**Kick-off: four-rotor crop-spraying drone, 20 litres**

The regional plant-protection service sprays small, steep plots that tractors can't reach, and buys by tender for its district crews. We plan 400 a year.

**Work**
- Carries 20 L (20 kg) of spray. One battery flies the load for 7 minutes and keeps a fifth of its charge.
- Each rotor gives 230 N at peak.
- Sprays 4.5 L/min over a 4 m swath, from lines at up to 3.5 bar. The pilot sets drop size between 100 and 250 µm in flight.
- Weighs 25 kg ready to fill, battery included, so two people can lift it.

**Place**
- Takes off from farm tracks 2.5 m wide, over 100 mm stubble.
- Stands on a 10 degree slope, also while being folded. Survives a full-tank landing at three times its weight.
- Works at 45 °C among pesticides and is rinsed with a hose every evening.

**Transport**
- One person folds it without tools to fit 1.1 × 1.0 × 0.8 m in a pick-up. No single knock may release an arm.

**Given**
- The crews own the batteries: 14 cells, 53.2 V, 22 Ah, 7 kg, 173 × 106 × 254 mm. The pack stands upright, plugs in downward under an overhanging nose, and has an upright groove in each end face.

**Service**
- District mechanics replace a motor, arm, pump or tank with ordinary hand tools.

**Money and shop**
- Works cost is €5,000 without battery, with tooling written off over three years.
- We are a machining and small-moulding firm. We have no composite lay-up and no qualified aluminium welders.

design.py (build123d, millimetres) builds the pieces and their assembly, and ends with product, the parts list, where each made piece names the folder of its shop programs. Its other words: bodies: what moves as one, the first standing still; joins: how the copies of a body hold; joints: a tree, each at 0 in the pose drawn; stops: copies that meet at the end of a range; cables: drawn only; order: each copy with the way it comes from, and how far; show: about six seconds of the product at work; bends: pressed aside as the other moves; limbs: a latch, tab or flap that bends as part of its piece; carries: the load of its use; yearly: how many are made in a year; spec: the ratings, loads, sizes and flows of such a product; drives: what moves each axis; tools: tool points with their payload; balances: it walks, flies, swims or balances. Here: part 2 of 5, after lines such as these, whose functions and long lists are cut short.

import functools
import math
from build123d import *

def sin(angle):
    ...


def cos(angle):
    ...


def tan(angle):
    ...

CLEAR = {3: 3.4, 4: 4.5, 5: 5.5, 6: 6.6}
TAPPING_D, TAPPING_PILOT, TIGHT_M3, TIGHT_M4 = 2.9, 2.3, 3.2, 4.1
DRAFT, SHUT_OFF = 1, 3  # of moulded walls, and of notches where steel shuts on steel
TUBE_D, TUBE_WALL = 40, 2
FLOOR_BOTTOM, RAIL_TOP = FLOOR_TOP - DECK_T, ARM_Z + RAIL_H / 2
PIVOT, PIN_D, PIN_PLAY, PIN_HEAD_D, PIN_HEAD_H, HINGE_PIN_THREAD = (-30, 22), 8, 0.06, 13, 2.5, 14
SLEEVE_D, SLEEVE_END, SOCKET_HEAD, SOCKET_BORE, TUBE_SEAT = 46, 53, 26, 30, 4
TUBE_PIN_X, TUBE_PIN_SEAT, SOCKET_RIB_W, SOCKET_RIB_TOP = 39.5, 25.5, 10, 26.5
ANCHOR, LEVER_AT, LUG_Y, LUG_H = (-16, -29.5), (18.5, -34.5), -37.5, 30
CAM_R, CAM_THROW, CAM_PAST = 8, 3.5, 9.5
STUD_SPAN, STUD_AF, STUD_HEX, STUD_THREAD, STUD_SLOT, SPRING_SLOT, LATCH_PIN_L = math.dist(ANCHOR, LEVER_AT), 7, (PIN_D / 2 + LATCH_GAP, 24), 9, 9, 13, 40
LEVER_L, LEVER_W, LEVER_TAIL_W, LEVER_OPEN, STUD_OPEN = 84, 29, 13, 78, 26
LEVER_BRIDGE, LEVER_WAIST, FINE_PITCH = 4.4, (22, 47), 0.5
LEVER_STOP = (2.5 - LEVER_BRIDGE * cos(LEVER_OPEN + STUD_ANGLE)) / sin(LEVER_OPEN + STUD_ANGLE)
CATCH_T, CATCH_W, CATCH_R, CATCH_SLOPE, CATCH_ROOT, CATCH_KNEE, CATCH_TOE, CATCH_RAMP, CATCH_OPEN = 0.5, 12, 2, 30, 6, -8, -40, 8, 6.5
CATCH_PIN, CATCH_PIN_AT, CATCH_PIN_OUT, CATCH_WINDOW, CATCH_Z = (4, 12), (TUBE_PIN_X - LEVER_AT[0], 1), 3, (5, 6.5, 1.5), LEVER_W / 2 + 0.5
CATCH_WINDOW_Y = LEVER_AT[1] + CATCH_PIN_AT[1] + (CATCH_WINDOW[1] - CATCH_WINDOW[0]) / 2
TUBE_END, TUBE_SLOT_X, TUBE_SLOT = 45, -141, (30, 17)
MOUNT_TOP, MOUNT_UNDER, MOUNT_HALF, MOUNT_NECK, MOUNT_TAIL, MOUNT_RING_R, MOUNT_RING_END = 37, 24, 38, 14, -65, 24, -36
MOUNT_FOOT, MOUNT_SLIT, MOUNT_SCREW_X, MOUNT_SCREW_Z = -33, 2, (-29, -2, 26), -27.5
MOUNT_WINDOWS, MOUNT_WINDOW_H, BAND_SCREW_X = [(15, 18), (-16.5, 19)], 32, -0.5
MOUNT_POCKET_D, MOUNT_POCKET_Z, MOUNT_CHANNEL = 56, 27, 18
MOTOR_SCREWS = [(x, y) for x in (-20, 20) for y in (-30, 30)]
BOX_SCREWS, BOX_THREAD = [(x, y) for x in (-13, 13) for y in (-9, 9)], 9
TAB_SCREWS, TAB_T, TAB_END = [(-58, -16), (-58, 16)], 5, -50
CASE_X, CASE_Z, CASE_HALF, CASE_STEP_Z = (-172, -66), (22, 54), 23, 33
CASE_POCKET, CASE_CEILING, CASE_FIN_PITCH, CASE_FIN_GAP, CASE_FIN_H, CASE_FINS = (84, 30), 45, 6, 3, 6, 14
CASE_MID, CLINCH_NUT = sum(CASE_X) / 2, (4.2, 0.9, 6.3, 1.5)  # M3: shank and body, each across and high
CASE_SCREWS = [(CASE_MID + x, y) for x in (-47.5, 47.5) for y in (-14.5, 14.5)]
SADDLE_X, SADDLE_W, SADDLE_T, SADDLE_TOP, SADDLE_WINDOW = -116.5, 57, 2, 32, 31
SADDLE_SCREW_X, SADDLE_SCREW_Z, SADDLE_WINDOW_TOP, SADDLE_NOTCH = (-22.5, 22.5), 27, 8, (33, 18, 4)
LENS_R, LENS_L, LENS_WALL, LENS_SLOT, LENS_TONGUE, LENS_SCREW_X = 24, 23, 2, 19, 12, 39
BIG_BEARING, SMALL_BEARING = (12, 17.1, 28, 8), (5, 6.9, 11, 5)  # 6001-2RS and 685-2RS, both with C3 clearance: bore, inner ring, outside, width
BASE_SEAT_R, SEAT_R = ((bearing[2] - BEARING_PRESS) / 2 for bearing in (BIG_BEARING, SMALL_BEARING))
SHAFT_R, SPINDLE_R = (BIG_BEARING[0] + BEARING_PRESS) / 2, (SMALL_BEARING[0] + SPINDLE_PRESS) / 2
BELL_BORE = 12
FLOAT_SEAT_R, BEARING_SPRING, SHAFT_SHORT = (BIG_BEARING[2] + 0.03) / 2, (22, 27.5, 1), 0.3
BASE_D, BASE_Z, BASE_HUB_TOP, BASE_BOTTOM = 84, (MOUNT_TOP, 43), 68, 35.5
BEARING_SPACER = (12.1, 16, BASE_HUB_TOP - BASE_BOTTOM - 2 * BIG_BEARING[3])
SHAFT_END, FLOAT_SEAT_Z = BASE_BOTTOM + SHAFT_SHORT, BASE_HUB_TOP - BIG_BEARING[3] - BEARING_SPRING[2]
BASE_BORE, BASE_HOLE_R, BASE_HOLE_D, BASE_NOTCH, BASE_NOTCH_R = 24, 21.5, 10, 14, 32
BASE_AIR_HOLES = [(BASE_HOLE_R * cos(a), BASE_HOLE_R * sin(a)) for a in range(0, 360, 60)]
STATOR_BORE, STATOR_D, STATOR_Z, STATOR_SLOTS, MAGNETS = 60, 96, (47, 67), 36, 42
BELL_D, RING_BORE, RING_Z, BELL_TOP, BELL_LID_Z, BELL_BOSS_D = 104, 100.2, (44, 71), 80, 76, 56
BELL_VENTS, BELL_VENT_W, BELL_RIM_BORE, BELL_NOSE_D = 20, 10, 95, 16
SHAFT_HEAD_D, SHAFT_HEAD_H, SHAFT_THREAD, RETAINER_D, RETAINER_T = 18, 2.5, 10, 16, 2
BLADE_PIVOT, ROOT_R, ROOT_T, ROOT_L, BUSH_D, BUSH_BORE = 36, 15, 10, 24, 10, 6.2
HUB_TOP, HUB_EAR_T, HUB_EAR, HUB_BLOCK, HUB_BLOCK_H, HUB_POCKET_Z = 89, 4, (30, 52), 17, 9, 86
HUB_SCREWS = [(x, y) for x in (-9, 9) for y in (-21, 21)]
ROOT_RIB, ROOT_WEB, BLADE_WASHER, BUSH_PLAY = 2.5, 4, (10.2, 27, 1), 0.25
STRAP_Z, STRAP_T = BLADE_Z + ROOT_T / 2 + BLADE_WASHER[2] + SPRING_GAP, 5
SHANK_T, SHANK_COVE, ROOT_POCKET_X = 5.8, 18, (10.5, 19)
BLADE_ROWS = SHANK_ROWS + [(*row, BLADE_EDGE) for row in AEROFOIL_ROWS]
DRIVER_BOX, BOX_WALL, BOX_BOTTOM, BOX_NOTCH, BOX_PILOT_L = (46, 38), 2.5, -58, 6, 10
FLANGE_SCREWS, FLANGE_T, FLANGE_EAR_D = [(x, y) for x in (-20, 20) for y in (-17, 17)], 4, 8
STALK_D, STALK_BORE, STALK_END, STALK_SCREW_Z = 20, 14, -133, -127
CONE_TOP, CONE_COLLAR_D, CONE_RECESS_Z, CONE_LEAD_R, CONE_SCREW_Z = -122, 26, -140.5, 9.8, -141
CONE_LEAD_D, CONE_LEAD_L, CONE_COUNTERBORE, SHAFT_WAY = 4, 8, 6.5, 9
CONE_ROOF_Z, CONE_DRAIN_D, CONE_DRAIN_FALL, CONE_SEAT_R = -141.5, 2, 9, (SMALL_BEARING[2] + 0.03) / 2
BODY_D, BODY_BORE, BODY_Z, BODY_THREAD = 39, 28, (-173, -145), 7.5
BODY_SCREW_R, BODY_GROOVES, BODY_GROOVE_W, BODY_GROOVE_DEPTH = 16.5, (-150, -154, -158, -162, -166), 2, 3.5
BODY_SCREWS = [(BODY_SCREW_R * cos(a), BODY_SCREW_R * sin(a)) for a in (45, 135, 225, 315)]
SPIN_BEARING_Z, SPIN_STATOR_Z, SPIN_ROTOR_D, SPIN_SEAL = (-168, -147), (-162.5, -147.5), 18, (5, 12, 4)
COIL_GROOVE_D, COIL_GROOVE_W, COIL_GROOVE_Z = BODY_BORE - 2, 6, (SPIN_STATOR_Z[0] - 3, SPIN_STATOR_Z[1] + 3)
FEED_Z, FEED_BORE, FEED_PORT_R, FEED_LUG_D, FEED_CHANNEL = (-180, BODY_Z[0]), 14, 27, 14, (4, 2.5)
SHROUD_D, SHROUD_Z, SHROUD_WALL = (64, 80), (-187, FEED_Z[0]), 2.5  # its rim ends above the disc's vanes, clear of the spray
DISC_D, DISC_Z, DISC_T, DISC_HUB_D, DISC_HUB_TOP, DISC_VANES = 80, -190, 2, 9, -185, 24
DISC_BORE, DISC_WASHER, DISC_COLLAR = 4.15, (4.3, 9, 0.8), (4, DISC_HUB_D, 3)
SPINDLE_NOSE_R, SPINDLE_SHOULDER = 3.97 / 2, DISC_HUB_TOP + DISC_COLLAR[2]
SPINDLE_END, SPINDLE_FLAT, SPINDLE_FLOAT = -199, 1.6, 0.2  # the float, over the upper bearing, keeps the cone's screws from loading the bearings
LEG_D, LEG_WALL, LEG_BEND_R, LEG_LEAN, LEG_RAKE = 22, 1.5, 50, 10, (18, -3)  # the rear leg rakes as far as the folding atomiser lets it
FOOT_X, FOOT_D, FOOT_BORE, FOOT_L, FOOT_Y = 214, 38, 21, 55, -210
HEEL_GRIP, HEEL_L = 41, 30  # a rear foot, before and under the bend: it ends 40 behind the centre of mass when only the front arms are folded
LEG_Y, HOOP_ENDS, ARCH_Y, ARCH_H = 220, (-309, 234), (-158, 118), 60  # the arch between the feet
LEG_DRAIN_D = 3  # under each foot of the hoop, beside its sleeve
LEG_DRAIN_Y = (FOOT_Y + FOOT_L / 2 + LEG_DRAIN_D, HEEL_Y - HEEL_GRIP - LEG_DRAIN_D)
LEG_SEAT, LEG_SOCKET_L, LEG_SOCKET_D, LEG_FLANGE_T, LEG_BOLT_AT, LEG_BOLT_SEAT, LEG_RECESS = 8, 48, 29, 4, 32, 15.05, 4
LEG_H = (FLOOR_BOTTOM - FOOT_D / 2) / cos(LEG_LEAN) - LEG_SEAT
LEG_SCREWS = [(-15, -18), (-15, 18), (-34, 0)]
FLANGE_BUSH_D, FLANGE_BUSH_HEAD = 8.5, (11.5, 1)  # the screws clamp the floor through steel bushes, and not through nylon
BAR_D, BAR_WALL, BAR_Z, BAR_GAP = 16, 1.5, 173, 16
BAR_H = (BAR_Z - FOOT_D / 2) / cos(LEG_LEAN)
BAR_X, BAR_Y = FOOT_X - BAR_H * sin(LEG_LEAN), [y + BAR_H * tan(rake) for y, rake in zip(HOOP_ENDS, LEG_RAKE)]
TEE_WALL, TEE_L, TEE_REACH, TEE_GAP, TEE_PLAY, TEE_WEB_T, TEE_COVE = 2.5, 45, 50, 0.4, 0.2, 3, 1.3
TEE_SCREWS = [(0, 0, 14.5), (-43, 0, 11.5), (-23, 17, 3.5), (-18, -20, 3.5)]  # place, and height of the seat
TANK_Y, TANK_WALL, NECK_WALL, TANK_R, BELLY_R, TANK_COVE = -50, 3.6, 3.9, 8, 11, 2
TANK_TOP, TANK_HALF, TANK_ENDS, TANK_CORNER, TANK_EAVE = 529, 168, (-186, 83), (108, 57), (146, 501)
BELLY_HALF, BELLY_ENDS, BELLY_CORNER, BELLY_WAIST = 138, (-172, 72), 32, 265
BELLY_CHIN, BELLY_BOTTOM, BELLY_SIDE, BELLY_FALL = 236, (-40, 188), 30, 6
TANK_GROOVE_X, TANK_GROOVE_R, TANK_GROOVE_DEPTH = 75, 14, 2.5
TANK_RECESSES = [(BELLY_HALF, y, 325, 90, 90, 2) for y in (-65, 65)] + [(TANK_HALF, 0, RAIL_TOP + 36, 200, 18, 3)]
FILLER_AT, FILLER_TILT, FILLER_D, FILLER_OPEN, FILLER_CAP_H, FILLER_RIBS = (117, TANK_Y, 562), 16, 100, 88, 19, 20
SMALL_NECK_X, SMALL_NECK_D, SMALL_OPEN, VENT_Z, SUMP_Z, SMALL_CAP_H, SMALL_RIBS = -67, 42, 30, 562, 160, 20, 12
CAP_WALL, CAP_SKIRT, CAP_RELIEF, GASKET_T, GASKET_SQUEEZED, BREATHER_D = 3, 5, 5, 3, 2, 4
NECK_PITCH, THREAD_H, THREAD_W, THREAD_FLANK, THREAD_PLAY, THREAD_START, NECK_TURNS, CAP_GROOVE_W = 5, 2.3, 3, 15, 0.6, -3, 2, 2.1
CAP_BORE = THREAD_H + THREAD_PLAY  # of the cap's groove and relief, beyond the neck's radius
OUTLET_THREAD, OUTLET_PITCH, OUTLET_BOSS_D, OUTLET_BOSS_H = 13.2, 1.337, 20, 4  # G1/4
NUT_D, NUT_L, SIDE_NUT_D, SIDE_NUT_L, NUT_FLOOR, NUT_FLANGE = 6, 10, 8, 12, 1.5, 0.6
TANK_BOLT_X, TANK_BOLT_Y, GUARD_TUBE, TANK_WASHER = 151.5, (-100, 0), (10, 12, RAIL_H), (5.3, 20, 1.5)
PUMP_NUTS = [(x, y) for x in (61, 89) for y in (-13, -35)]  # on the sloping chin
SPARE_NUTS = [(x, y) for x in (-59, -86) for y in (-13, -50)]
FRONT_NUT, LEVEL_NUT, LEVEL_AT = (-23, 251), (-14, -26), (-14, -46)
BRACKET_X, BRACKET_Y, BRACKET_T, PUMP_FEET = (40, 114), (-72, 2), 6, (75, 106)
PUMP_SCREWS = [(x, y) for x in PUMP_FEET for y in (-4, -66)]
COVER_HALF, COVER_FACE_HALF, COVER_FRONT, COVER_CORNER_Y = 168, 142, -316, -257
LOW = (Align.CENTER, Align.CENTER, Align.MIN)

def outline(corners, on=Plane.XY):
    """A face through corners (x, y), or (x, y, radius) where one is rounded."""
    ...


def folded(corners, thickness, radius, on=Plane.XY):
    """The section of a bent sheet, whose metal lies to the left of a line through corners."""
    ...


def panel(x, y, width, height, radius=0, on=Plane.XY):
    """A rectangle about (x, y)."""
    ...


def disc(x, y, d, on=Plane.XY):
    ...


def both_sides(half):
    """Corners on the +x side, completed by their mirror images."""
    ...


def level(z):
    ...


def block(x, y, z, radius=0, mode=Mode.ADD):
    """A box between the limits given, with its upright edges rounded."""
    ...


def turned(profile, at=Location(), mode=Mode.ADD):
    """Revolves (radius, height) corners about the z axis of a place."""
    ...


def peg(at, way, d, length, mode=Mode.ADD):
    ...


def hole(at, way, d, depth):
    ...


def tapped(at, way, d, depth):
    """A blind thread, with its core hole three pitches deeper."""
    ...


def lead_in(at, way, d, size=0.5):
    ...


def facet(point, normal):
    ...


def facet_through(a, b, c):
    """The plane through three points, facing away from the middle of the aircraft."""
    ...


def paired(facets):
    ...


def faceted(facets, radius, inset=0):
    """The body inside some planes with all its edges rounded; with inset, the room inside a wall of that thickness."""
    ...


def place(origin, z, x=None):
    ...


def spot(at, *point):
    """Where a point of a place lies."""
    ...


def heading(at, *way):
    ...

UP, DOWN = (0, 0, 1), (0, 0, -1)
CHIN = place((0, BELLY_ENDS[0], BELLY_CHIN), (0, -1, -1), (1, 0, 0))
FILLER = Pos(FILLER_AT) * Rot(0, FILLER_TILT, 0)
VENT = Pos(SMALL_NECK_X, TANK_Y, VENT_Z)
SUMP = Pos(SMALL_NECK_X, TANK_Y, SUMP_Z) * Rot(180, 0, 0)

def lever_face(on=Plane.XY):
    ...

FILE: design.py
def make_latch_lever():
    """About its pin. Shut, its pad lies on the socket; open, the bridge between its cheeks meets the stud."""
    pad = -SLEEVE_D / 2 - LEVER_AT[1]
    plan = [(-2.2, -CAM_R - 0.4), (18, -5, 30), (45, 3, 40), (LEVER_L, 4, 1.5), (LEVER_L, 8, 1.5), (41, 9, 4), (34.5, pad, 2), (26, pad, 2), (20, 6, 6), (-3, CAM_R - 0.7)]
    with BuildPart() as lever:
        extrude(outline(plan), LEVER_W / 2, both=True)
        peg((-CAM_THROW * cos(CAM_PAST), -CAM_THROW * sin(CAM_PAST), -LEVER_W / 2), UP, 2 * CAM_R, LEVER_W)
        extrude(lever_face(Plane.XZ), 15, both=True, mode=Mode.INTERSECT)
        extrude(panel(-4, 0, 30, STUD_SLOT, 3, Plane.XZ.offset(LEVER_BRIDGE)), -20, mode=Mode.SUBTRACT)
        extrude(panel(LEVER_STOP - 10, 0, 20, STUD_SLOT, 3, Plane.XZ), 15, mode=Mode.SUBTRACT)
        hole((0, 0, -LEVER_W / 2), UP, PIN_D, LEVER_W)
        lead_in((0, 0, LEVER_W / 2), DOWN, PIN_D, 0.3)
        hole((*CATCH_PIN_AT, -LEVER_W / 2), UP, CATCH_PIN[0], LEVER_W)
    return lever.part


CATCH = [(CATCH_TOE - CATCH_RAMP * cos(CATCH_SLOPE), CATCH_Z + CATCH_RAMP * sin(CATCH_SLOPE)), (CATCH_TOE, CATCH_Z),
         (CATCH_KNEE - (TUBE_PIN_SEAT - CATCH_Z) / tan(CATCH_SLOPE), CATCH_Z), (CATCH_KNEE, TUBE_PIN_SEAT), (CATCH_ROOT, TUBE_PIN_SEAT)]


def make_safety_catch():
    """About the tube's axis. The lever's pin lifts it by its ramp and drops into its window; a finger lifts it off with 5 N."""
    with BuildPart() as catch:
        extrude(folded(CATCH, CATCH_T, CATCH_R, Plane.YZ), CATCH_W / 2, both=True)
        extrude(panel(0, CATCH_WINDOW_Y, *CATCH_WINDOW), TUBE_PIN_SEAT, mode=Mode.SUBTRACT)
        hole((0, 0, TUBE_PIN_SEAT), UP, CLEAR[4], CATCH_T)
    return catch.part


# ---------------------------------------------------------------- motor pod

def mount_section():
    """The motor mount's extruded section: a plate on a ring with a clamp lug."""
    with BuildSketch() as section:
        Circle(MOUNT_RING_R)
        add(outline(both_sides([(MOUNT_NECK, MOUNT_FOOT, 1), (MOUNT_NECK, MOUNT_UNDER, 2), (MOUNT_HALF, MOUNT_UNDER, 1), (MOUNT_HALF, MOUNT_TOP, 1)])))
        Circle(TUBE_D / 2, mode=Mode.SUBTRACT)
    return section.sketch


def make_motor_mount():
    half = [(TUBE_END + 1, MOUNT_RING_R + 0.5), (TUBE_END - 5, MOUNT_RING_R + 0.5, 6), (26, MOUNT_HALF + 1), (-26, MOUNT_HALF + 1), (-40, MOUNT_RING_R + 0.5, 6), (MOUNT_TAIL - 1, MOUNT_RING_R + 0.5)]
    with BuildPart() as mount:
        extrude(Plane.YZ.offset(MOUNT_TAIL) * mount_section(), TUBE_END - MOUNT_TAIL, dir=(1, 0, 0))
        extrude(outline(half + [(c[0], -c[1], *c[2:]) for c in reversed(half)]), 50, both=True, mode=Mode.INTERSECT)
        relief = [(MOUNT_TAIL, MOUNT_FOOT), (MOUNT_RING_END, MOUNT_FOOT), (MOUNT_RING_END, MOUNT_UNDER, 8.5), (MOUNT_TAIL, MOUNT_UNDER)]
        extrude(outline(relief, Plane.XZ), MOUNT_HALF, both=True, mode=Mode.SUBTRACT)
        block((MOUNT_TAIL, TUBE_END), (-MOUNT_SLIT / 2, MOUNT_SLIT / 2), (MOUNT_FOOT, 0), mode=Mode.SUBTRACT)
        for x, width in MOUNT_WINDOWS:
            extrude(panel(x, 0, width, MOUNT_WINDOW_H, 5.5, Plane.XZ), 30, both=True, mode=Mode.SUBTRACT)
        hole((0, 0, MOUNT_POCKET_Z), UP, MOUNT_POCKET_D, 20)
        block((MOUNT_TAIL, 0), (-MOUNT_CHANNEL / 2, MOUNT_CHANNEL / 2), (MOUNT_POCKET_Z, MOUNT_TOP), mode=Mode.SUBTRACT)
        for x, y in MOTOR_SCREWS:
            hole((x, y, MOUNT_UNDER), UP, CLEAR[4], 20)
        for x, y in TAB_SCREWS:
            hole((x, y, MOUNT_UNDER), UP, 4, 20)
        for x, y in BOX_SCREWS:
            tapped((x, y, MOUNT_FOOT), UP, 3, BOX_THREAD)
        for x in MOUNT_SCREW_X:
            hole((x, 0, MOUNT_SCREW_Z), (0, -1, 0), CLEAR[4], MOUNT_NECK)
            hole((x, 0, MOUNT_SCREW_Z), (0, 1, 0), 4, MOUNT_NECK)
        for x in (LENS_SCREW_X, BAND_SCREW_X):
            hole((x, -30, 0), (0, 1, 0), 3, 60)
    return mount.part


def make_controller_case():
    """The speed controller's finned heat sink, open underneath, with a tab on the motor mount."""
    (x0, x1), (z0, z1) = CASE_X, CASE_Z
    with BuildPart() as case:
        extrude(outline(both_sides([(TUBE_D / 2, z0), (TUBE_D / 2, CASE_STEP_Z), (CASE_HALF, CASE_STEP_Z), (CASE_HALF, z1)]), Plane.YZ.offset(x0)), TAB_END - x0)
        extrude(panel((x0 + TAB_END) / 2, 0, TAB_END - x0, 2 * CASE_HALF, 5), z1, mode=Mode.INTERSECT)
        block((x1, TAB_END), (-30, 30), (z0, MOUNT_TOP), mode=Mode.SUBTRACT)
        block((x1, TAB_END), (-30, 30), (MOUNT_TOP + TAB_T, z1), mode=Mode.SUBTRACT)
        extrude(panel(CASE_MID, 0, *CASE_POCKET, 5.5, level(z0)), CASE_CEILING - z0, mode=Mode.SUBTRACT)
        block((CASE_MID, x1), (-MOUNT_CHANNEL / 2, MOUNT_CHANNEL / 2), (z0, MOUNT_TOP), mode=Mode.SUBTRACT)
        with Locations((CASE_MID, 0, z1)), GridLocations(CASE_FIN_PITCH, 0, CASE_FINS, 1):
            Box(CASE_FIN_GAP, 60, 2 * CASE_FIN_H, mode=Mode.SUBTRACT)
        for x, y in TAB_SCREWS:
            hole((x, y, MOUNT_TOP), UP, CLEAR[4], TAB_T)
        for x, y in CASE_SCREWS:
            hole((x, y, z0), UP, CLEAR[3], z1 - z0)
        for x in SADDLE_SCREW_X:
            hole((SADDLE_X + x, -30, SADDLE_SCREW_Z), (0, 1, 0), 3, 60)
    return case.part


def make_controller_cover():
    with BuildPart() as cover:
        extrude(panel(CASE_MID, 0, CASE_X[1] - CASE_X[0], TUBE_D - 0.4, 4), SADDLE_T)
        extrude(panel(TUBE_SLOT_X, 0, *TUBE_SLOT, TUBE_SLOT[1] / 2), SADDLE_T, mode=Mode.SUBTRACT)
        with Locations(*CASE_SCREWS):
            Hole(CLINCH_NUT[0] / 2)
    return cover.part


def make_controller_saddle():
    """A bent strap that draws the controller down on the tube."""
    r = TUBE_D / 2
    with BuildPart() as saddle:
        extrude(outline(both_sides([(r, -r, r), (r, SADDLE_TOP), (r + SADDLE_T, SADDLE_TOP), (r + SADDLE_T, -r - SADDLE_T, r + SADDLE_T)]), Plane.YZ), SADDLE_W / 2, both=True)
        extrude(panel(0, SADDLE_WINDOW_TOP - TUBE_D / 2, SADDLE_WINDOW, TUBE_D, SADDLE_WINDOW_TOP, Plane.XZ), 30, both=True, mode=Mode.SUBTRACT)
        extrude(panel(0, SADDLE_TOP, *SADDLE_NOTCH, Plane.XZ), 30, both=True, mode=Mode.SUBTRACT)
        for x in SADDLE_SCREW_X:
            hole((x, -30, SADDLE_SCREW_Z), (0, 1, 0), CLEAR[3], 60)
    return saddle.part


def lens_dome(inset=0, below=0):
    return [(0, -below), (LENS_R - inset, -below), (LENS_R - inset - 0.4, 12 - inset / 2, 9 - inset), (13 - inset / 3, LENS_L - inset, 9 - inset), (0, LENS_L - inset)]


def lens_notch():
    return Solid.extrude_taper(panel(LENS_R, 0, 18, LENS_SLOT), (0, 0, 17), SHUT_OFF)


def make_lamp_lens(drilled=True):
    """Closes the tube's end; two tongues reach into the tube, and the hose leaves by the notch."""
    bore = TUBE_D / 2 - TUBE_WALL - 0.05
    with BuildPart() as lens:
        turned([(bore - 2.5, -LENS_TONGUE), (bore - 0.2, -LENS_TONGUE), (bore, 0), (bore + 0.2, 17), (bore - 3, 19.7)])
        extrude(panel(0, 0, 12, 60, 0, level(20)), -20 - LENS_TONGUE, taper=DRAFT, mode=Mode.INTERSECT)
        dome = lens_dome() + lens_dome(LENS_WALL)[::-1]
        turned(dome[1:-1])
        add(lens_notch(), mode=Mode.SUBTRACT)
        if drilled:
            hole((0, -20, LENS_SCREW_X - TUBE_END), (0, 1, 0), TIGHT_M3, 40)
    return lens.part


# ---------------------------------------------------------------- motor and propeller

MOTOR_BASE = [(BASE_SEAT_R + 0.5, BASE_BOTTOM), (MOUNT_POCKET_D / 2 - 0.45, BASE_BOTTOM), (MOUNT_POCKET_D / 2 - 0.05, BASE_BOTTOM + 0.4), (MOUNT_POCKET_D / 2 - 0.05, BASE_Z[0]),
              (BASE_D / 2, BASE_Z[0]), (BASE_D / 2, BASE_Z[1]), (STATOR_BORE / 2 + 1.5, BASE_Z[1]), (STATOR_BORE / 2 + 1.5, STATOR_Z[0]), (STATOR_BORE / 2 - 0.02, STATOR_Z[0]),
              (STATOR_BORE / 2 - 0.02, BASE_HUB_TOP - 0.5), (STATOR_BORE / 2 - 0.52, BASE_HUB_TOP), (FLOAT_SEAT_R + 0.5, BASE_HUB_TOP),
              (FLOAT_SEAT_R, BASE_HUB_TOP - 0.5), (FLOAT_SEAT_R, FLOAT_SEAT_Z), (BASE_BORE / 2, FLOAT_SEAT_Z),
              (BASE_BORE / 2, BASE_BOTTOM + BIG_BEARING[3]), (BASE_SEAT_R, BASE_BOTTOM + BIG_BEARING[3]), (BASE_SEAT_R, BASE_BOTTOM + 0.5)]


def make_motor_base():
    with BuildPart() as base:
        turned(MOTOR_BASE)
        with Locations(*BASE_AIR_HOLES):
            Cylinder(BASE_HOLE_D / 2, 100, align=LOW, mode=Mode.SUBTRACT)
        extrude(panel(-BASE_NOTCH_R - 15, 0, 30, BASE_NOTCH, 3.5), 50, mode=Mode.SUBTRACT)  # phase leads
        with Locations(*MOTOR_SCREWS):
            Cylinder(4 / 2, 50, align=LOW, mode=Mode.SUBTRACT)
    return base.part


MOTOR_SHAFT = [(0, SHAFT_END), (SHAFT_R - 0.5, SHAFT_END), (SHAFT_R, SHAFT_END + 0.5), (SHAFT_R, BASE_HUB_TOP + 0.5), (SHAFT_R + 0.02, BASE_HUB_TOP + 1), (SHAFT_R + 0.02, BELL_TOP),
               (SHAFT_HEAD_D / 2 - 0.03, BELL_TOP), (SHAFT_HEAD_D / 2 - 0.03, BELL_TOP + SHAFT_HEAD_H - 0.5), (SHAFT_HEAD_D / 2 - 0.53, BELL_TOP + SHAFT_HEAD_H), (0, BELL_TOP + SHAFT_HEAD_H)]


def make_motor_shaft():
    """Pressed into the bell; its head takes the thrust and centres the blade clamp."""
    with BuildPart() as shaft:
        turned(MOTOR_SHAFT)
        tapped((0, 0, SHAFT_END), UP, 5, SHAFT_THREAD)
    return shaft.part


def sleeve_profile(bore, outside, high):
    return [(bore / 2, 0), (outside / 2, 0), (outside / 2, high), (bore / 2, high)]


def make_bearing_spacer():
    with BuildPart() as spacer:
        turned(sleeve_profile(*BEARING_SPACER))
    return spacer.part


def make_shaft_retainer():
    with BuildPart() as retainer:
        Cylinder(RETAINER_D / 2, RETAINER_T, align=LOW)
        Hole(CLEAR[5] / 2)
    return retainer.part


MOTOR_BELL = [(BELL_BORE / 2, BASE_HUB_TOP), (RING_BORE / 2 - 0.4, BASE_HUB_TOP), (RING_BORE / 2 - 0.02, BASE_HUB_TOP + 0.4), (RING_BORE / 2 - 0.02, RING_Z[1]), (BELL_D / 2, RING_Z[1]),
              (BELL_D / 2, BELL_TOP - 2.5), (BELL_D / 2 - 4, BELL_TOP), (BELL_BORE / 2 + 0.5, BELL_TOP), (BELL_BORE / 2, BELL_TOP - 0.5)]


def make_motor_bell():
    with BuildPart() as bell:
        turned(MOTOR_BELL)
        turned([(BELL_NOSE_D / 2, BASE_HUB_TOP), (BELL_RIM_BORE / 2, BASE_HUB_TOP), (BELL_RIM_BORE / 2, BELL_LID_Z), (BELL_BOSS_D / 2, BELL_LID_Z),
                (BELL_BOSS_D / 2, RING_Z[1]), (BELL_NOSE_D / 2, RING_Z[1])], mode=Mode.SUBTRACT)
        with Locations((0, 0, BASE_HUB_TOP)), PolarLocations(BELL_RIM_BORE / 2, BELL_VENTS):
            Box(14, BELL_VENT_W, BELL_LID_Z - BASE_HUB_TOP, align=LOW, mode=Mode.SUBTRACT)
        with Locations(*HUB_SCREWS):
            Cylinder(4 / 2, 100, align=LOW, mode=Mode.SUBTRACT)
    return bell.part


FLUX_RING = [(RING_BORE / 2, RING_Z[0]), (BELL_D / 2 - 0.4, RING_Z[0]), (BELL_D / 2, RING_Z[0] + 0.4), (BELL_D / 2, RING_Z[1]), (RING_BORE / 2, RING_Z[1])]


def make_flux_ring():
    with BuildPart() as ring:
        turned(FLUX_RING)
    return ring.part


def make_blade_clamp():
    """Screwed on the bell; the block in its middle stops the folding blades."""
    with BuildPart() as clamp:
        tip, (ear_x, ear_y) = BLADE_PIVOT + ROOT_R, (size / 2 for size in HUB_EAR)
        extrude(panel(0, 0, 2 * tip, 2 * ROOT_R, ROOT_R, level(BELL_TOP)), HUB_TOP - BELL_TOP)
        extrude(outline(both_sides([(ear_x, -ear_y, 5), (ear_x, -ROOT_R, 4.5), (tip, -ROOT_R, ROOT_R), (tip, ROOT_R, ROOT_R), (ear_x, ROOT_R, 4.5), (ear_x, ear_y, 5)]), level(BELL_TOP)), HUB_EAR_T)
        block((-HUB_BLOCK, HUB_BLOCK), (-ROOT_R, ROOT_R), (HUB_TOP, HUB_TOP + HUB_BLOCK_H))
        block((-HUB_BLOCK + 4, HUB_BLOCK - 4), (-ROOT_R + 4, ROOT_R - 4), (HUB_POCKET_Z, HUB_TOP + HUB_BLOCK_H), 5.5, Mode.SUBTRACT)
        hole((0, 0, BELL_TOP), UP, SHAFT_HEAD_D, 10)
        lead_in((0, 0, BELL_TOP), UP, SHAFT_HEAD_D)
        for x, y in HUB_SCREWS:
            hole((x, y, BELL_TOP), UP, CLEAR[4], HUB_EAR_T)
        for side in (-1, 1):
            hole((side * BLADE_PIVOT, 0, BELL_TOP), UP, 6, 20)
    return clamp.part


def make_blade_strap():
    with BuildPart() as strap:
        extrude(outline(both_sides([(20, -11, 20), (BLADE_PIVOT - 6, -14, 14), (BLADE_PIVOT + 14, -14, 14), (BLADE_PIVOT + 14, 14, 14), (BLADE_PIVOT - 6, 14, 14), (20, 11, 20)])), STRAP_T)
        with Locations((-BLADE_PIVOT, 0), (BLADE_PIVOT, 0)):
            Hole(CLEAR[6] / 2)
    return strap.part


BUSH_R = (BUSH_D - BUSH_PLAY) / 2
BLADE_BUSH = [(BUSH_BORE / 2, 0), (BUSH_R - 0.3, 0), (BUSH_R, 0.3), (BUSH_R, STRAP_Z - HUB_TOP), (BUSH_BORE / 2, STRAP_Z - HUB_TOP)]


def make_blade_bush():
    with BuildPart() as bush:
        turned(BLADE_BUSH)
    return bush.part


def blade_line(row, hand, skin):
    """Points from the leading to the trailing edge of a section: skin 1 on top, -1 underneath, 0 midway."""
    x, lead, trail, height, pitch, thick, edge = row
    draft = abs(skin) * edge / 2 * tan(DRAFT)
    lead, trail = lead - draft, trail + draft
    camber, points = 0.035 * (lead - trail) * min(pitch / 8, 1), []
    for s in (0, 0.04, 0.12, 0.25, 0.4, 0.6, 0.8, 1):
        y, swell = lead + (trail - lead) * s, 2.6 * math.sqrt(s + 0.02) * (1 - s) * min(1, s / 0.05)
        points.append(Vector(x, hand * y, height + y * tan(pitch) + 4 * camber * s * (1 - s) + skin * (edge + (thick - edge) * swell) / 2))
    return points


def make_blade(hand):
    """About its pivot, along x. hand 1 turns counter-clockwise."""
    sections = []
    for row in BLADE_ROWS:
        top, middle, under = (blade_line(row, hand, skin) for skin in (1, 0, -1))
        steps = [abs(p.Y - top[0].Y) / abs(top[-1].Y - top[0].Y) for p in top]
        lands = [Edge.make_line(middle[end], skin[end]) for end in (0, -1) for skin in (top, under)]
        sections.append(Face(Wire([Edge.make_spline(top, parameters=steps), Edge.make_spline(under, parameters=steps), *lands])))
    with BuildPart() as blade:
        extrude(outline([(-ROOT_R, -ROOT_R, ROOT_R), (ROOT_L + 1, -ROOT_R), (ROOT_L + 1, ROOT_R), (-ROOT_R, ROOT_R, ROOT_R)]), ROOT_T / 2, taper=DRAFT, both=True)
        split(bisect_by=Plane.YZ.offset(ROOT_L), keep=Keep.BOTTOM)
        for up in (-1, 1):
            extrude(disc(ROOT_L, up * (SHANK_T / 2 + SHANK_COVE), 2 * SHANK_COVE, Plane.XZ), 2 * ROOT_R, both=True, mode=Mode.SUBTRACT)
        loft(sections)
        inner = ROOT_R - ROOT_RIB
        ribs = [Rot(0, 0, angle) * panel(0, 0, 60, ROOT_RIB) for angle in (0, 60, 120)]
        neck = panel(sum(ROOT_POCKET_X) / 2, 0, ROOT_POCKET_X[1] - ROOT_POCKET_X[0], 2 * inner) - disc(0, 0, 2 * ROOT_R) - ribs[0]
        for core in (disc(0, 0, 2 * inner) - disc(0, 0, BUSH_D + 2 * ROOT_RIB) - ribs).faces() + neck.faces():
            for up in (-1, 1):
                extrude(Pos(0, 0, up * ROOT_T / 2) * core, (ROOT_T - ROOT_WEB) / 2, dir=(0, 0, -up), taper=DRAFT, mode=Mode.SUBTRACT)
        Hole(BUSH_D / 2)
    return blade.part


# ---------------------------------------------------------------- atomiser

def box_notch():
    """The way in for the atomiser's lead."""
    return Solid.extrude_taper(panel(DRIVER_BOX[0] / 2, 0, 10, BOX_NOTCH, 0, level(BOX_BOTTOM)), (0, 0, BOX_NOTCH), SHUT_OFF)


def make_driver_box():
    """Hangs under the motor mount, open downward."""
    height = MOUNT_FOOT - BOX_BOTTOM
    with BuildPart() as box:
        extrude(panel(0, 0, *DRIVER_BOX, 6, level(BOX_BOTTOM)), height, taper=DRAFT)
        for x, y in FLANGE_SCREWS:
            turned([(0, BOX_BOTTOM), (FLANGE_EAR_D / 2 - 0.3, BOX_BOTTOM), (FLANGE_EAR_D / 2 - 0.7, MOUNT_FOOT), (0, MOUNT_FOOT)], Pos(x, y))
            turned([(0, BOX_BOTTOM), (TAPPING_PILOT / 2, BOX_BOTTOM), (TAPPING_PILOT / 2 - 0.1, BOX_BOTTOM + BOX_PILOT_L), (1.6, BOX_BOTTOM + BOX_PILOT_L), (1.8, MOUNT_FOOT), (0, MOUNT_FOOT)],
                   Pos(x, y), Mode.SUBTRACT)
        x, y = (size / 2 - BOX_WALL for size in DRIVER_BOX)
        extrude(outline(both_sides([(x - 5, -y, 2), (x, 5.5 - y, 2), (x, y - 5.5, 2), (x - 5, y, 2)]), level(BOX_BOTTOM)), height - BOX_WALL, taper=DRAFT, mode=Mode.SUBTRACT)
        add(box_notch(), mode=Mode.SUBTRACT)
        for x, y in BOX_SCREWS:
            hole((x, y, MOUNT_FOOT), DOWN, CLEAR[3], BOX_WALL)
    return box.part


def make_atomiser_stalk(drilled=True):
    under = BOX_BOTTOM - FLANGE_T
    with BuildPart() as stalk:
        extrude(panel(0, 0, DRIVER_BOX[0] + 4, DRIVER_BOX[1] + 6, 5, level(BOX_BOTTOM)), -FLANGE_T, taper=DRAFT)
        turned([(0, under), (STALK_D / 2 + 1.7, under), (STALK_D / 2 + 0.65, under - 1.2), (STALK_D / 2 - 0.05, STALK_END), (0, STALK_END)])
        turned([(0, BOX_BOTTOM), (STALK_BORE / 2 + 0.75, BOX_BOTTOM), (STALK_BORE / 2, STALK_END), (0, STALK_END)], mode=Mode.SUBTRACT)
        for x, y in FLANGE_SCREWS:
            hole((x, y, under), UP, TIGHT_M3, FLANGE_T)
        if drilled:
            hole((0, -15, STALK_SCREW_Z), (0, 1, 0), TIGHT_M3, 30)
    return stalk.part


SPIGOT_Z = SPIN_BEARING_Z[1]
CONE_SEAT_Z = SPIGOT_Z + SMALL_BEARING[3] + SPINDLE_FLOAT

# The drain falls from the floor of the recess to the upright rim below the slope, where its drill starts.
DRAIN_WAY, DRAIN_L = Vector(cos(CONE_DRAIN_FALL), 0, sin(CONE_DRAIN_FALL)), (BODY_D - STALK_D) / 2 + 1.5
DRAIN_AT = Vector(-BODY_D / 2, 0, CONE_RECESS_Z + CONE_DRAIN_D / 2 + 0.1 - DRAIN_L * DRAIN_WAY.Z)
ATOMISER_CONE = [(STALK_D / 2 + 0.6, CONE_TOP), (CONE_COLLAR_D / 2, CONE_TOP), (CONE_COLLAR_D / 2, CONE_TOP - 8), (BODY_D / 2, BODY_Z[1] + 5), (BODY_D / 2, BODY_Z[1]),
                 (BODY_BORE / 2 - 0.02, BODY_Z[1]), (BODY_BORE / 2 - 0.02, SPIGOT_Z + 0.4), (BODY_BORE / 2 - 0.42, SPIGOT_Z), (CONE_SEAT_R + 0.3, SPIGOT_Z), (CONE_SEAT_R, SPIGOT_Z + 0.3),
                 (CONE_SEAT_R, CONE_SEAT_Z), (SHAFT_WAY / 2, CONE_SEAT_Z), (SHAFT_WAY / 2, CONE_ROOF_Z), (0, CONE_ROOF_Z), (0, CONE_RECESS_Z),
                 (STALK_D / 2 - 0.6, CONE_RECESS_Z), (STALK_D / 2 - 0.6, STALK_END), (STALK_D / 2 + 0.1, STALK_END), (STALK_D / 2 + 0.1, CONE_TOP - 0.5)]


def coil_groove(z):
    return disc(0, 0, COIL_GROOVE_D, level(z)) - disc(0, 0, COIL_GROOVE_D - 2 * COIL_GROOVE_W, level(z))


def make_atomiser_cone():
    """Takes the stalk, and holds the upper bearing under a closed roof. What runs down the stalk leaves by the drain."""
    with BuildPart() as cone:
        turned(ATOMISER_CONE)
        extrude(coil_groove(SPIGOT_Z), COIL_GROOVE_Z[1] - SPIGOT_Z, mode=Mode.SUBTRACT)
        r = CONE_LEAD_D / 2
        turned([(0, 0), (r, 0), (r, CONE_LEAD_L), (0, CONE_LEAD_L + r * tan(31))], Pos(CONE_LEAD_R, 0, COIL_GROOVE_Z[1]), Mode.SUBTRACT)  # breaks into the recess
        hole(DRAIN_AT + DRAIN_WAY * DRAIN_L, -DRAIN_WAY, CONE_DRAIN_D, BODY_D / 2)
        for x, y in BODY_SCREWS:
            hole((x, y, BODY_Z[1]), UP, TIGHT_M3, 10)
            hole((x, y, CONE_SCREW_Z), UP, CONE_COUNTERBORE, 25)
        hole((0, -15, STALK_SCREW_Z), (0, 1, 0), TIGHT_M3, 30)
    return cone.part


ATOMISER_BODY = [(BODY_BORE / 2 + 0.3, BODY_Z[1]), (BODY_D / 2, BODY_Z[1]), (BODY_D / 2, BODY_Z[0]), (SPIN_SEAL[1] / 2 + 0.3, BODY_Z[0]), (SPIN_SEAL[1] / 2, BODY_Z[0] + 0.3),
                 (SPIN_SEAL[1] / 2, BODY_Z[0] + SPIN_SEAL[2]), (SHAFT_WAY / 2, BODY_Z[0] + SPIN_SEAL[2]), (SHAFT_WAY / 2, SPIN_BEARING_Z[0]), (SEAT_R, SPIN_BEARING_Z[0]),
                 (SEAT_R, SPIN_BEARING_Z[0] + SMALL_BEARING[3] - 0.3), (SEAT_R + 0.3, SPIN_BEARING_Z[0] + SMALL_BEARING[3]), (COIL_GROOVE_D / 2, SPIN_BEARING_Z[0] + SMALL_BEARING[3]),
                 (COIL_GROOVE_D / 2, SPIN_STATOR_Z[0]), (BODY_BORE / 2, SPIN_STATOR_Z[0]), (BODY_BORE / 2, BODY_Z[1] - 0.3)]


def make_atomiser_body():
    """The motor's finned housing, with the lower bearing and the lip seal."""
    with BuildPart() as body:
        turned(ATOMISER_BODY)
        extrude(coil_groove(COIL_GROOVE_Z[0]), SPIN_STATOR_Z[0] - COIL_GROOVE_Z[0], mode=Mode.SUBTRACT)
        for z in BODY_GROOVES:
            with Locations((0, 0, z)), PolarLocations(BODY_D / 2, 4):
                Box(2 * BODY_GROOVE_DEPTH, 30, BODY_GROOVE_W, mode=Mode.SUBTRACT)
        for x, y in BODY_SCREWS:
            tapped((x, y, BODY_Z[1]), DOWN, 3, BODY_THREAD)
            tapped((x, y, BODY_Z[0]), UP, 3, BODY_THREAD)
    return body.part


def make_feed_ring():
    """Leads the liquid from the inlet to the chamber round the spindle."""
    with BuildPart() as ring:
        with BuildSketch(level(FEED_Z[0])):
            Circle(BODY_D / 2)
            add(panel(FEED_PORT_R / 2, 0, FEED_PORT_R + FEED_LUG_D, FEED_LUG_D, FEED_LUG_D / 2))
            fillet(vertices().filter_by_position(Axis.X, 10, BODY_D / 2).filter_by(lambda v: abs(v.Y) > 1), 4.5)
            Circle(FEED_BORE / 2, mode=Mode.SUBTRACT)
        extrude(amount=FEED_Z[1] - FEED_Z[0])
        extrude(panel(FEED_PORT_R / 2, 0, FEED_PORT_R + FEED_CHANNEL[0], FEED_CHANNEL[0], FEED_CHANNEL[0] / 2, level(FEED_Z[0])), FEED_CHANNEL[1], mode=Mode.SUBTRACT)
        hole((FEED_PORT_R, 0, FEED_Z[0]), UP, 6, 10)
        for x, y in BODY_SCREWS:
            hole((x, y, FEED_Z[0]), UP, TIGHT_M3, 10)
    return ring.part


def shroud_profile(inset=0, below=0):
    return [(0, SHROUD_Z[1] - inset), (SHROUD_D[0] / 2 + 2.5 - inset / 2, SHROUD_Z[1] - inset, 4 - inset), (SHROUD_D[1] / 2 - inset, SHROUD_Z[0] + 1.8 - inset / 2), (SHROUD_D[1] / 2 - inset + 0.1, SHROUD_Z[0] - below), (0, SHROUD_Z[0] - below)]


def make_disc_shroud():
    with BuildPart() as shroud:
        turned(shroud_profile())
        turned(shroud_profile(SHROUD_WALL), mode=Mode.SUBTRACT)
        hole((0, 0, SHROUD_Z[1]), DOWN, FEED_BORE, SHROUD_WALL)
        for x, y in BODY_SCREWS:
            hole((x, y, SHROUD_Z[1]), DOWN, TIGHT_M3, SHROUD_WALL)
    return shroud.part


def make_atomiser_disc():
    """Radial vanes throw the liquid off the rim; a flat in the hub takes the torque."""
    with BuildPart() as spinner:
        turned([(0, DISC_Z - DISC_T), (DISC_D / 2 - 0.1, DISC_Z - DISC_T), (DISC_D / 2, DISC_Z), (DISC_HUB_D / 2 + 0.1, DISC_Z, 1), (DISC_HUB_D / 2 - 0.1, DISC_HUB_TOP), (0, DISC_HUB_TOP)])
        for k in range(DISC_VANES):
            extrude(Rot(0, 0, k * 360 / DISC_VANES) * panel(DISC_D / 2 - 14, 0, 26, 1.2, 0, level(DISC_Z - 0.5)), 2.5, taper=3)
        extrude(disc(0, 0, DISC_BORE, level(DISC_HUB_TOP)) & panel(SPINDLE_FLAT + 0.08 - 3, 0, 6, 6, 0, level(DISC_HUB_TOP)), -12, dir=UP, mode=Mode.SUBTRACT)
    return spinner.part


def make_disc_collar():
    """Reamed to the spindle's nose and faced square: it bears on the shoulder all round, and gives the disc its seat."""
    with BuildPart() as collar:
        turned(sleeve_profile(*DISC_COLLAR))
    return collar.part


SPINDLE = [(0, SPINDLE_END), (1.6, SPINDLE_END), (SPINDLE_NOSE_R, SPINDLE_END + 0.4), (SPINDLE_NOSE_R, SPINDLE_SHOULDER), (SPINDLE_R - 0.05, SPINDLE_SHOULDER),
           (SPINDLE_R, SPINDLE_SHOULDER + 0.6), (SPINDLE_R, SPIN_BEARING_Z[0] + SMALL_BEARING[3]),
           (3.3, SPIN_BEARING_Z[0] + SMALL_BEARING[3]), (3.3, SPIGOT_Z), (SPINDLE_R, SPIGOT_Z),
           (SPINDLE_R, SPIGOT_Z + SMALL_BEARING[3] - 0.3), (2.2, SPIGOT_Z + SMALL_BEARING[3]), (0, SPIGOT_Z + SMALL_BEARING[3])]


def make_atomiser_spindle():
    with BuildPart() as spindle:
        turned(SPINDLE)
        block((SPINDLE_FLAT, 5), (-5, 5), (SPINDLE_END, DISC_HUB_TOP), mode=Mode.SUBTRACT)
    return spindle.part


# ---------------------------------------------------------------- landing gear

HOOP = [(LEG_Y, LEG_H), (LEG_Y, (LEG_Y - HOOP_ENDS[1]) / tan(LEG_RAKE[1])), (HOOP_ENDS[1], 0), (ARCH_Y[1], 0), (ARCH_Y[1] - ARCH_H, ARCH_H), (ARCH_Y[0] + ARCH_H, ARCH_H), (ARCH_Y[0], 0),
        (HOOP_ENDS[0], 0), (-LEG_Y, (-LEG_Y - HOOP_ENDS[0]) / tan(LEG_RAKE[0])), (-LEG_Y, LEG_H)]
HOOP_HOLES = [(Vector(end * LEG_Y, LEG_H + LEG_SEAT - LEG_BOLT_AT), Vector(1, 0)) for end in (1, -1)]
HOOP_HOLES += [(Vector(y, BAR_H), Vector(cos(rake), -sin(rake))) for y, rake in zip(BAR_Y, LEG_RAKE)]


def make_leg_hoop():
    with BuildPart() as hoop:
        with BuildLine() as centre:
            FilletPolyline(*HOOP, radius=LEG_BEND_R)
        start = Plane((*HOOP[0], 0), z_dir=(0, -1, 0))
        sweep(disc(0, 0, LEG_D, start) - disc(0, 0, LEG_D - 2 * LEG_WALL, start), centre.line)
        for at, way in HOOP_HOLES:
            hole(at - way * LEG_D, way, CLEAR[4], 2 * LEG_D)
        for y in LEG_DRAIN_Y:
            hole((y, -LEG_D, 0), (0, 1, 0), LEG_DRAIN_D, LEG_D)
    return hoop.part


def make_leg_mount(drilled=True):
    """Along z, the leg's own axis, from the top of its flange, which is slanted by the leg's lean."""
    top, r = Plane((0, 0, 0), x_dir=(cos(LEG_LEAN), 0, -sin(LEG_LEAN)), z_dir=(sin(LEG_LEAN), 0, cos(LEG_LEAN))), LEG_SOCKET_D / 2
    flange = [(17, -9, 12), (17, 9, 12), (-14, 27, 7), (-44, 0, 7), (-14, -27, 7)]
    with BuildPart() as mount:
        extrude(outline(flange, level(10)), -20, taper=DRAFT)
        split(bisect_by=top.offset(-LEG_FLANGE_T))
        turned([(0, 5), (r + 0.3, 5), (r - 0.6, -LEG_SOCKET_L), (0, -LEG_SOCKET_L)])
        loft([outline([(-12, -y), (-12, y), (x, y), (x, -y)], level(z)) for x, y, z in ((-27, 1.8, 3), (-13, 1.2, -36))])
        for side in (-1, 1):
            extrude(panel(0, side * (r - 1), 8, 3.6, 0, level(0)), -LEG_BOLT_AT - 6, taper=0.5)
        split(bisect_by=top, keep=Keep.BOTTOM)
        bore = LEG_D / 2 + 0.05
        turned([(0, 5), (bore + 0.6, 5), (bore + 0.3, -LEG_RECESS), (bore - 2.6, -LEG_RECESS), (bore - 2.5, -LEG_SEAT), (bore - 0.5, -LEG_SEAT), (bore - 0.1, -LEG_SOCKET_L), (0, -LEG_SOCKET_L)],
               mode=Mode.SUBTRACT)
        if drilled:
            turned([(0, bore * tan(31) - LEG_SEAT), (bore, -LEG_SEAT), (bore, -LEG_SOCKET_L), (0, -LEG_SOCKET_L)], mode=Mode.SUBTRACT)
            hole((0, -20, -LEG_BOLT_AT), (0, 1, 0), 4.2, 40)
            for x, y in LEG_SCREWS:
                hole(top.from_local_coords((x, y, 1)), -top.z_dir, FLANGE_BUSH_D, LEG_FLANGE_T + 1)
    return mount.part


def tee_ends(hand):
    """The way and the reach of each mouth: the leg through the origin, the crossbar along -x."""
    leg = Vector(-sin(LEG_LEAN), hand * cos(LEG_LEAN), 0)
    return [(leg, TEE_L / 2), (-leg, TEE_L / 2), (Vector(-1, 0, 0), TEE_REACH)]


def tee_body(hand, inset=0):
    """The tee's outside, or with inset the seats of its two tubes. Both run on past the mouths."""
    (leg, _), _, (bar, _) = tee_ends(hand)
    with BuildPart() as body:
        extrude(disc(0, 0, LEG_D + TEE_PLAY + 2 * (TEE_WALL - inset), Plane(-leg * TEE_L, DOWN, leg)), 2 * TEE_L)
        extrude(disc(0, 0, BAR_D + TEE_PLAY / 2 + 2 * (TEE_WALL - inset), Plane((0, 0, 0), DOWN, bar)), 2 * TEE_REACH)
    return body.part


def make_tee_half(hand):
    """The two shells and the web between them meet in coves."""
    web = outline([(c[0], hand * c[1], *c[2:]) for c in [(-6, 21), (-26, 23, 4), (-36, 5), (-36, -5), (-20, -26, 4), (0, -21)]])
    with BuildPart() as half:
        add(tee_body(hand))
        block((-TEE_REACH, LEG_D), (-TEE_L / 2 - 10, TEE_L / 2 + 10), (-LEG_D, TEE_WEB_T))
        fillet(half.edges(Select.NEW).filter_by(lambda edge: edge.center().Z > TEE_WEB_T - 0.01), TEE_COVE)
        extrude(web, LEG_D, taper=DRAFT, mode=Mode.INTERSECT)
        add(tee_body(hand))
        for way, reach in tee_ends(hand):
            split(bisect_by=Plane(way * reach, z_dir=way), keep=Keep.BOTTOM)
        extrude(web, TEE_WEB_T, taper=DRAFT)
        for x, y, seat in TEE_SCREWS:
            turned([(0, 0), (3.9, 0), (3.5, seat), (0, seat)], Pos(x, hand * y))
        add(tee_body(hand, TEE_WALL), mode=Mode.SUBTRACT)
        split(bisect_by=level(TEE_GAP / 2))
        for x, y, _ in TEE_SCREWS:
            hole((x, hand * y, 0), UP, CLEAR[3], 20)
    return half.part


BAR_HOLE_X = BAR_X + TEE_SCREWS[1][0]


def make_crossbar():
    with BuildPart() as bar:
        extrude(disc(0, 0, BAR_D, Plane.YZ) - disc(0, 0, BAR_D - 2 * BAR_WALL, Plane.YZ), BAR_X - BAR_GAP, both=True)
        for side in (-1, 1):
            hole((side * BAR_HOLE_X, 0, -BAR_D), UP, CLEAR[3], 2 * BAR_D)
    return bar.part


def heel_bed():
    r = LEG_D / 2
    return Solid.revolve(outline([(-r, -r, r), (r, -r, r), (r, FOOT_D), (-r, FOOT_D)], Plane.YZ), 60, Axis((0, 0, LEG_BEND_R), (0, -1, 0)))


def make_heel_sleeve():
    """Grips the skid along x; its heel is a bed for the hoop's rear bend."""
    with BuildPart() as heel:
        peg((-HEEL_GRIP, 0, 0), (1, 0, 0), FOOT_D, HEEL_GRIP + HEEL_L)
        fillet(edges().filter_by(GeomType.CIRCLE), 1.5)
        hole((0, 0, 0), (-1, 0, 0), FOOT_BORE, HEEL_GRIP)
        add(heel_bed(), mode=Mode.SUBTRACT)
    return heel.part


def make_foot_sleeve():
    with BuildPart() as sleeve:
        Cylinder(FOOT_D / 2, FOOT_L)
        Hole(FOOT_BORE / 2)
    return sleeve.part


# ---------------------------------------------------------------- tank

NECKS = [(FILLER, FILLER_D, FILLER_OPEN, 62), (VENT, SMALL_NECK_D, SMALL_OPEN, 45), (SUMP, SMALL_NECK_D, SMALL_OPEN, 42)]  # mouth, thread, opening, length
TANK_NUTS = [place((side * TANK_BOLT_X, y, RAIL_TOP), DOWN) for side in (1, -1) for y in TANK_BOLT_Y]
CHIN_NUTS = [CHIN * Pos(x, y) for x, y in PUMP_NUTS + SPARE_NUTS + [LEVEL_NUT]] + [place((FRONT_NUT[0], BELLY_ENDS[0], FRONT_NUT[1]), (0, -1, 0))]
INSERTS = [(at, SIDE_NUT_D, SIDE_NUT_L) for at in TANK_NUTS] + [(at, NUT_D, NUT_L) for at in CHIN_NUTS]


@functools.cache
def tank_body(inset=0):
    """The shoulder that lies on the rails, the belly that hangs between them, and three necks."""
    (front, rear), (corner_x, corner_y), (eave_x, eave_z) = TANK_ENDS, TANK_CORNER, TANK_EAVE
    shoulder = paired([facet((TANK_HALF, 0, 0), (1, 0, 0)), facet((TANK_HALF, 0, eave_z), (TANK_TOP - eave_z, 0, TANK_HALF - eave_x)),
                       facet((corner_x, front, 0), (corner_y, corner_x - TANK_HALF, 0)), facet((corner_x, rear, 0), (corner_y, TANK_HALF - corner_x, 0))])
    shoulder += [facet((0, front, 0), (0, -1, 0)), facet((0, rear, 0), (0, 1, 0)), facet((0, 0, TANK_TOP), UP), facet((0, 0, RAIL_TOP), DOWN),
                 facet((0, front, TANK_TOP - 8), (0, -1, 3))]
    front, rear = BELLY_ENDS
    belly = paired([facet((BELLY_HALF, 0, 0), (1, 0, 0)), facet((BELLY_HALF, 0, BELLY_WAIST), (cos(BELLY_SIDE), 0, -sin(BELLY_SIDE))),
                    facet((BELLY_HALF - BELLY_CORNER, front, 0), (1, -1, 0)), facet((BELLY_HALF - BELLY_CORNER, rear, 0), (1, 1, 0))])
    belly += [facet((0, front, 0), (0, -1, 0)), facet((0, rear, 0), (0, 1, 0)), facet((0, front, BELLY_CHIN), (0, -1, -1)), facet((0, rear, BELLY_CHIN), (0, 1, -1)),
              facet((0, 0, RAIL_TOP + 30), UP), facet((BELLY_BOTTOM[0], 0, BELLY_BOTTOM[1]), (sin(BELLY_FALL), 0, -cos(BELLY_FALL)))]
    with BuildPart() as body:
        add(faceted(belly, BELLY_R, inset))
        for x in (-TANK_GROOVE_X, TANK_GROOVE_X):
            for y in (front - TANK_GROOVE_R + TANK_GROOVE_DEPTH, rear + TANK_GROOVE_R - TANK_GROOVE_DEPTH):
                r = TANK_GROOVE_R + inset
                turned([(0, BELLY_CHIN + 12 - inset), (r, BELLY_CHIN + 12 - inset, r - 0.5), (r, RAIL_TOP - 10 + inset, r - 0.5), (0, RAIL_TOP - 10 + inset)], Pos(x, y), Mode.SUBTRACT)
        add(faceted(shoulder, TANK_R, inset))
        under = faces().sort_by_distance((TANK_HALF - TANK_R - 5, TANK_Y, RAIL_TOP + inset))[0]
        fillet(under.inner_wires()[0].edges(), TANK_COVE + inset)
        for x, y, z, length, height, depth in TANK_RECESSES:
            for side in (-1, 1):
                wall = Plane((side * (x - inset - depth), TANK_Y + y, z), (0, 1, 0), (side, 0, 0))
                extrude(panel(0, 0, length + inset / 2, height + inset / 2, 8, wall), depth + 0.5, taper=-60, mode=Mode.SUBTRACT)
        for mouth, d, _, length in NECKS:
            r = d / 2 - inset * NECK_WALL / TANK_WALL
            turned([(0, -inset), (r, -inset, inset / 3), (r, -length), (0, -length)], mouth)
            side = faces().filter_by(GeomType.CYLINDER).sort_by_distance(spot(mouth, r, 0, -inset - 5))[0]
            fillet([edge for edge in side.edges() if max((end.center() - mouth.position).dot(heading(mouth, *UP)) for end in edge.vertices()) < -2 * inset - 1], TANK_COVE + inset)
    return body.part


def helix(section, radius, start, turns):
    """Half turns of a right-hand thread that runs down from start."""
    half_turn = Solid.sweep(outline(section, Plane.XZ), Edge.make_helix(NECK_PITCH, NECK_PITCH / 2, radius), is_frenet=True)
    return [Pos(0, 0, start - n * NECK_PITCH / 2) * Rot(0, 0, 180 * n) * half_turn for n in range(1, round(2 * turns) + 1)]


def thread_section(inner, outer, tip, radius=0):
    foot = tip / 2 + (outer - inner) * tan(THREAD_FLANK)
    return [(inner, -foot), (outer, -tip / 2, radius), (outer, tip / 2, radius), (inner, foot)]


def thread_width(height):
    return THREAD_W - 2 * height * tan(THREAD_FLANK)


def tank_outside():
    with BuildPart() as outside:
        add(tank_body())
        for mouth, d, _, _ in NECKS:
            for rib in helix(thread_section(d / 2 - 0.5, d / 2 + THREAD_H, thread_width(THREAD_H), 0.5), d / 2, THREAD_START, NECK_TURNS):
                add(mouth * Pos(0, 0, -NECK_PITCH / 4) * Rot(0, 0, -90) * rib)  # its ends lie off the mould's parting
        for at, d, length in INSERTS:
            turned(insert_profile(d, length), at, Mode.SUBTRACT)
    return outside.part


def tank_inside():
    with BuildPart() as inside:
        add(tank_body(TANK_WALL))
        for at, d, length in INSERTS:
            r, end = d / 2 + TANK_WALL, -length - TANK_WALL
            turned([(0, 0), (r + TANK_COVE + 0.5, 0), (r + TANK_COVE + 0.5, 0.2 - TANK_WALL), (r, -TANK_WALL - 0.3, 1.5), (r + 1.5 * NUT_FLANGE, end, 3.2), (0, end)], at, Mode.SUBTRACT)
    return inside.part


def make_tank():
    with BuildPart() as tank:
        add(tank_outside())
        add(tank_inside(), mode=Mode.SUBTRACT)
        for mouth, _, opening, _ in NECKS:
            hole(mouth.position, heading(mouth, *DOWN), opening, TANK_WALL + 1)
    return tank.part


CAP_GROOVE_Z = THREAD_START + (CAP_GROOVE_W - thread_width(CAP_BORE)) / 2 - 0.03  # its lower flank lies under the neck's thread


def cap_shell(neck, height, ribs, turned_inside):
    """A screw cap about the mouth of its neck, with grip ribs. Its thread runs out in a relief that keeps the gasket, on a 45 degree flank that leaves no feather edge."""
    top, r, crest, root = GASKET_SQUEEZED + CAP_WALL, neck / 2 + CAP_SKIRT, neck / 2 + THREAD_PLAY, neck / 2 + CAP_BORE
    turned([(0, top), (r - 0.3, top, 2.5), (r + 0.1, top - height), (root + 0.2, top - height), (crest + 0.1, top - height + 2), (crest - 0.1, GASKET_SQUEEZED), (0, GASKET_SQUEEZED)])
    if turned_inside:
        flank = GASKET_SQUEEZED - CAP_RELIEF
        turned([(0, GASKET_SQUEEZED), (root, GASKET_SQUEEZED), (root, flank), (neck / 2, flank - CAP_BORE), (0, flank - CAP_BORE)], mode=Mode.SUBTRACT)
        for groove in helix(thread_section(crest - 0.5, root - 0.02, CAP_GROOVE_W), root, CAP_GROOVE_Z + NECK_PITCH / 2, NECK_TURNS + 1.5):
            add(Rot(0, 0, 180) * groove, mode=Mode.SUBTRACT)
    for k in range(ribs):
        extrude(Rot(0, 0, k * 360 / ribs) * panel(r, 0, 3.2, 5, 1.4, level(top - height)), height - 3, taper=2)


def make_filler_cap(machined=True):
    top = GASKET_SQUEEZED + CAP_WALL
    with BuildPart() as cap:
        cap_shell(FILLER_D, FILLER_CAP_H, FILLER_RIBS, machined)
        turned([(44, top), (46.5, top), (46.2, top + 1), (44.3, top + 1)])
        for y in (-14, 0, 14):
            extrude(panel(0, y, 62, 2, 0.8, level(top)), 1, taper=5)
    return cap.part


def make_vent_cap(machined=True):
    with BuildPart() as cap:
        cap_shell(SMALL_NECK_D, SMALL_CAP_H, SMALL_RIBS, machined)
        hole((0, 0, 0), UP, BREATHER_D, 10)
    return cap.part


OUTLET_Z = GASKET_SQUEEZED + CAP_WALL + OUTLET_BOSS_H


def make_sump_cap(machined=True):
    with BuildPart() as cap:
        cap_shell(SMALL_NECK_D, SMALL_CAP_H, SMALL_RIBS, machined)
        turned([(0, GASKET_SQUEEZED), (OUTLET_BOSS_D / 2, GASKET_SQUEEZED), (OUTLET_BOSS_D / 2 - 0.3, OUTLET_Z), (0, OUTLET_Z)])
        if machined:
            hole((0, 0, 0), UP, OUTLET_THREAD, 10)
        else:
            turned([(0, 0), (5.7, 0), (5.5, OUTLET_Z), (0, OUTLET_Z)], mode=Mode.SUBTRACT)
    return cap.part


def make_gasket(outside, bore):
    with BuildPart() as gasket:
        Cylinder(outside / 2, GASKET_T, align=LOW)
        Hole(bore / 2)
    return gasket.part


def make_pump_bracket():
    with BuildPart() as bracket:
        block(BRACKET_X, BRACKET_Y, (0, BRACKET_T), 4)
        with Locations(*PUMP_NUTS):
            Hole(CLEAR[4] / 2)
        with Locations(*PUMP_SCREWS):
            Hole(4 / 2)
    return bracket.part


# ---------------------------------------------------------------- covers

def cover_roof(back, heights):
    return facet_through((0, COVER_FRONT, heights[0]), (100, COVER_FRONT, heights[0]), (0, back, heights[1]))


def roof_height(sizes, y):
    front, rear = sizes["top"]
    return front + (rear - front) * (y - COVER_FRONT) / (sizes["back"] - COVER_FRONT)
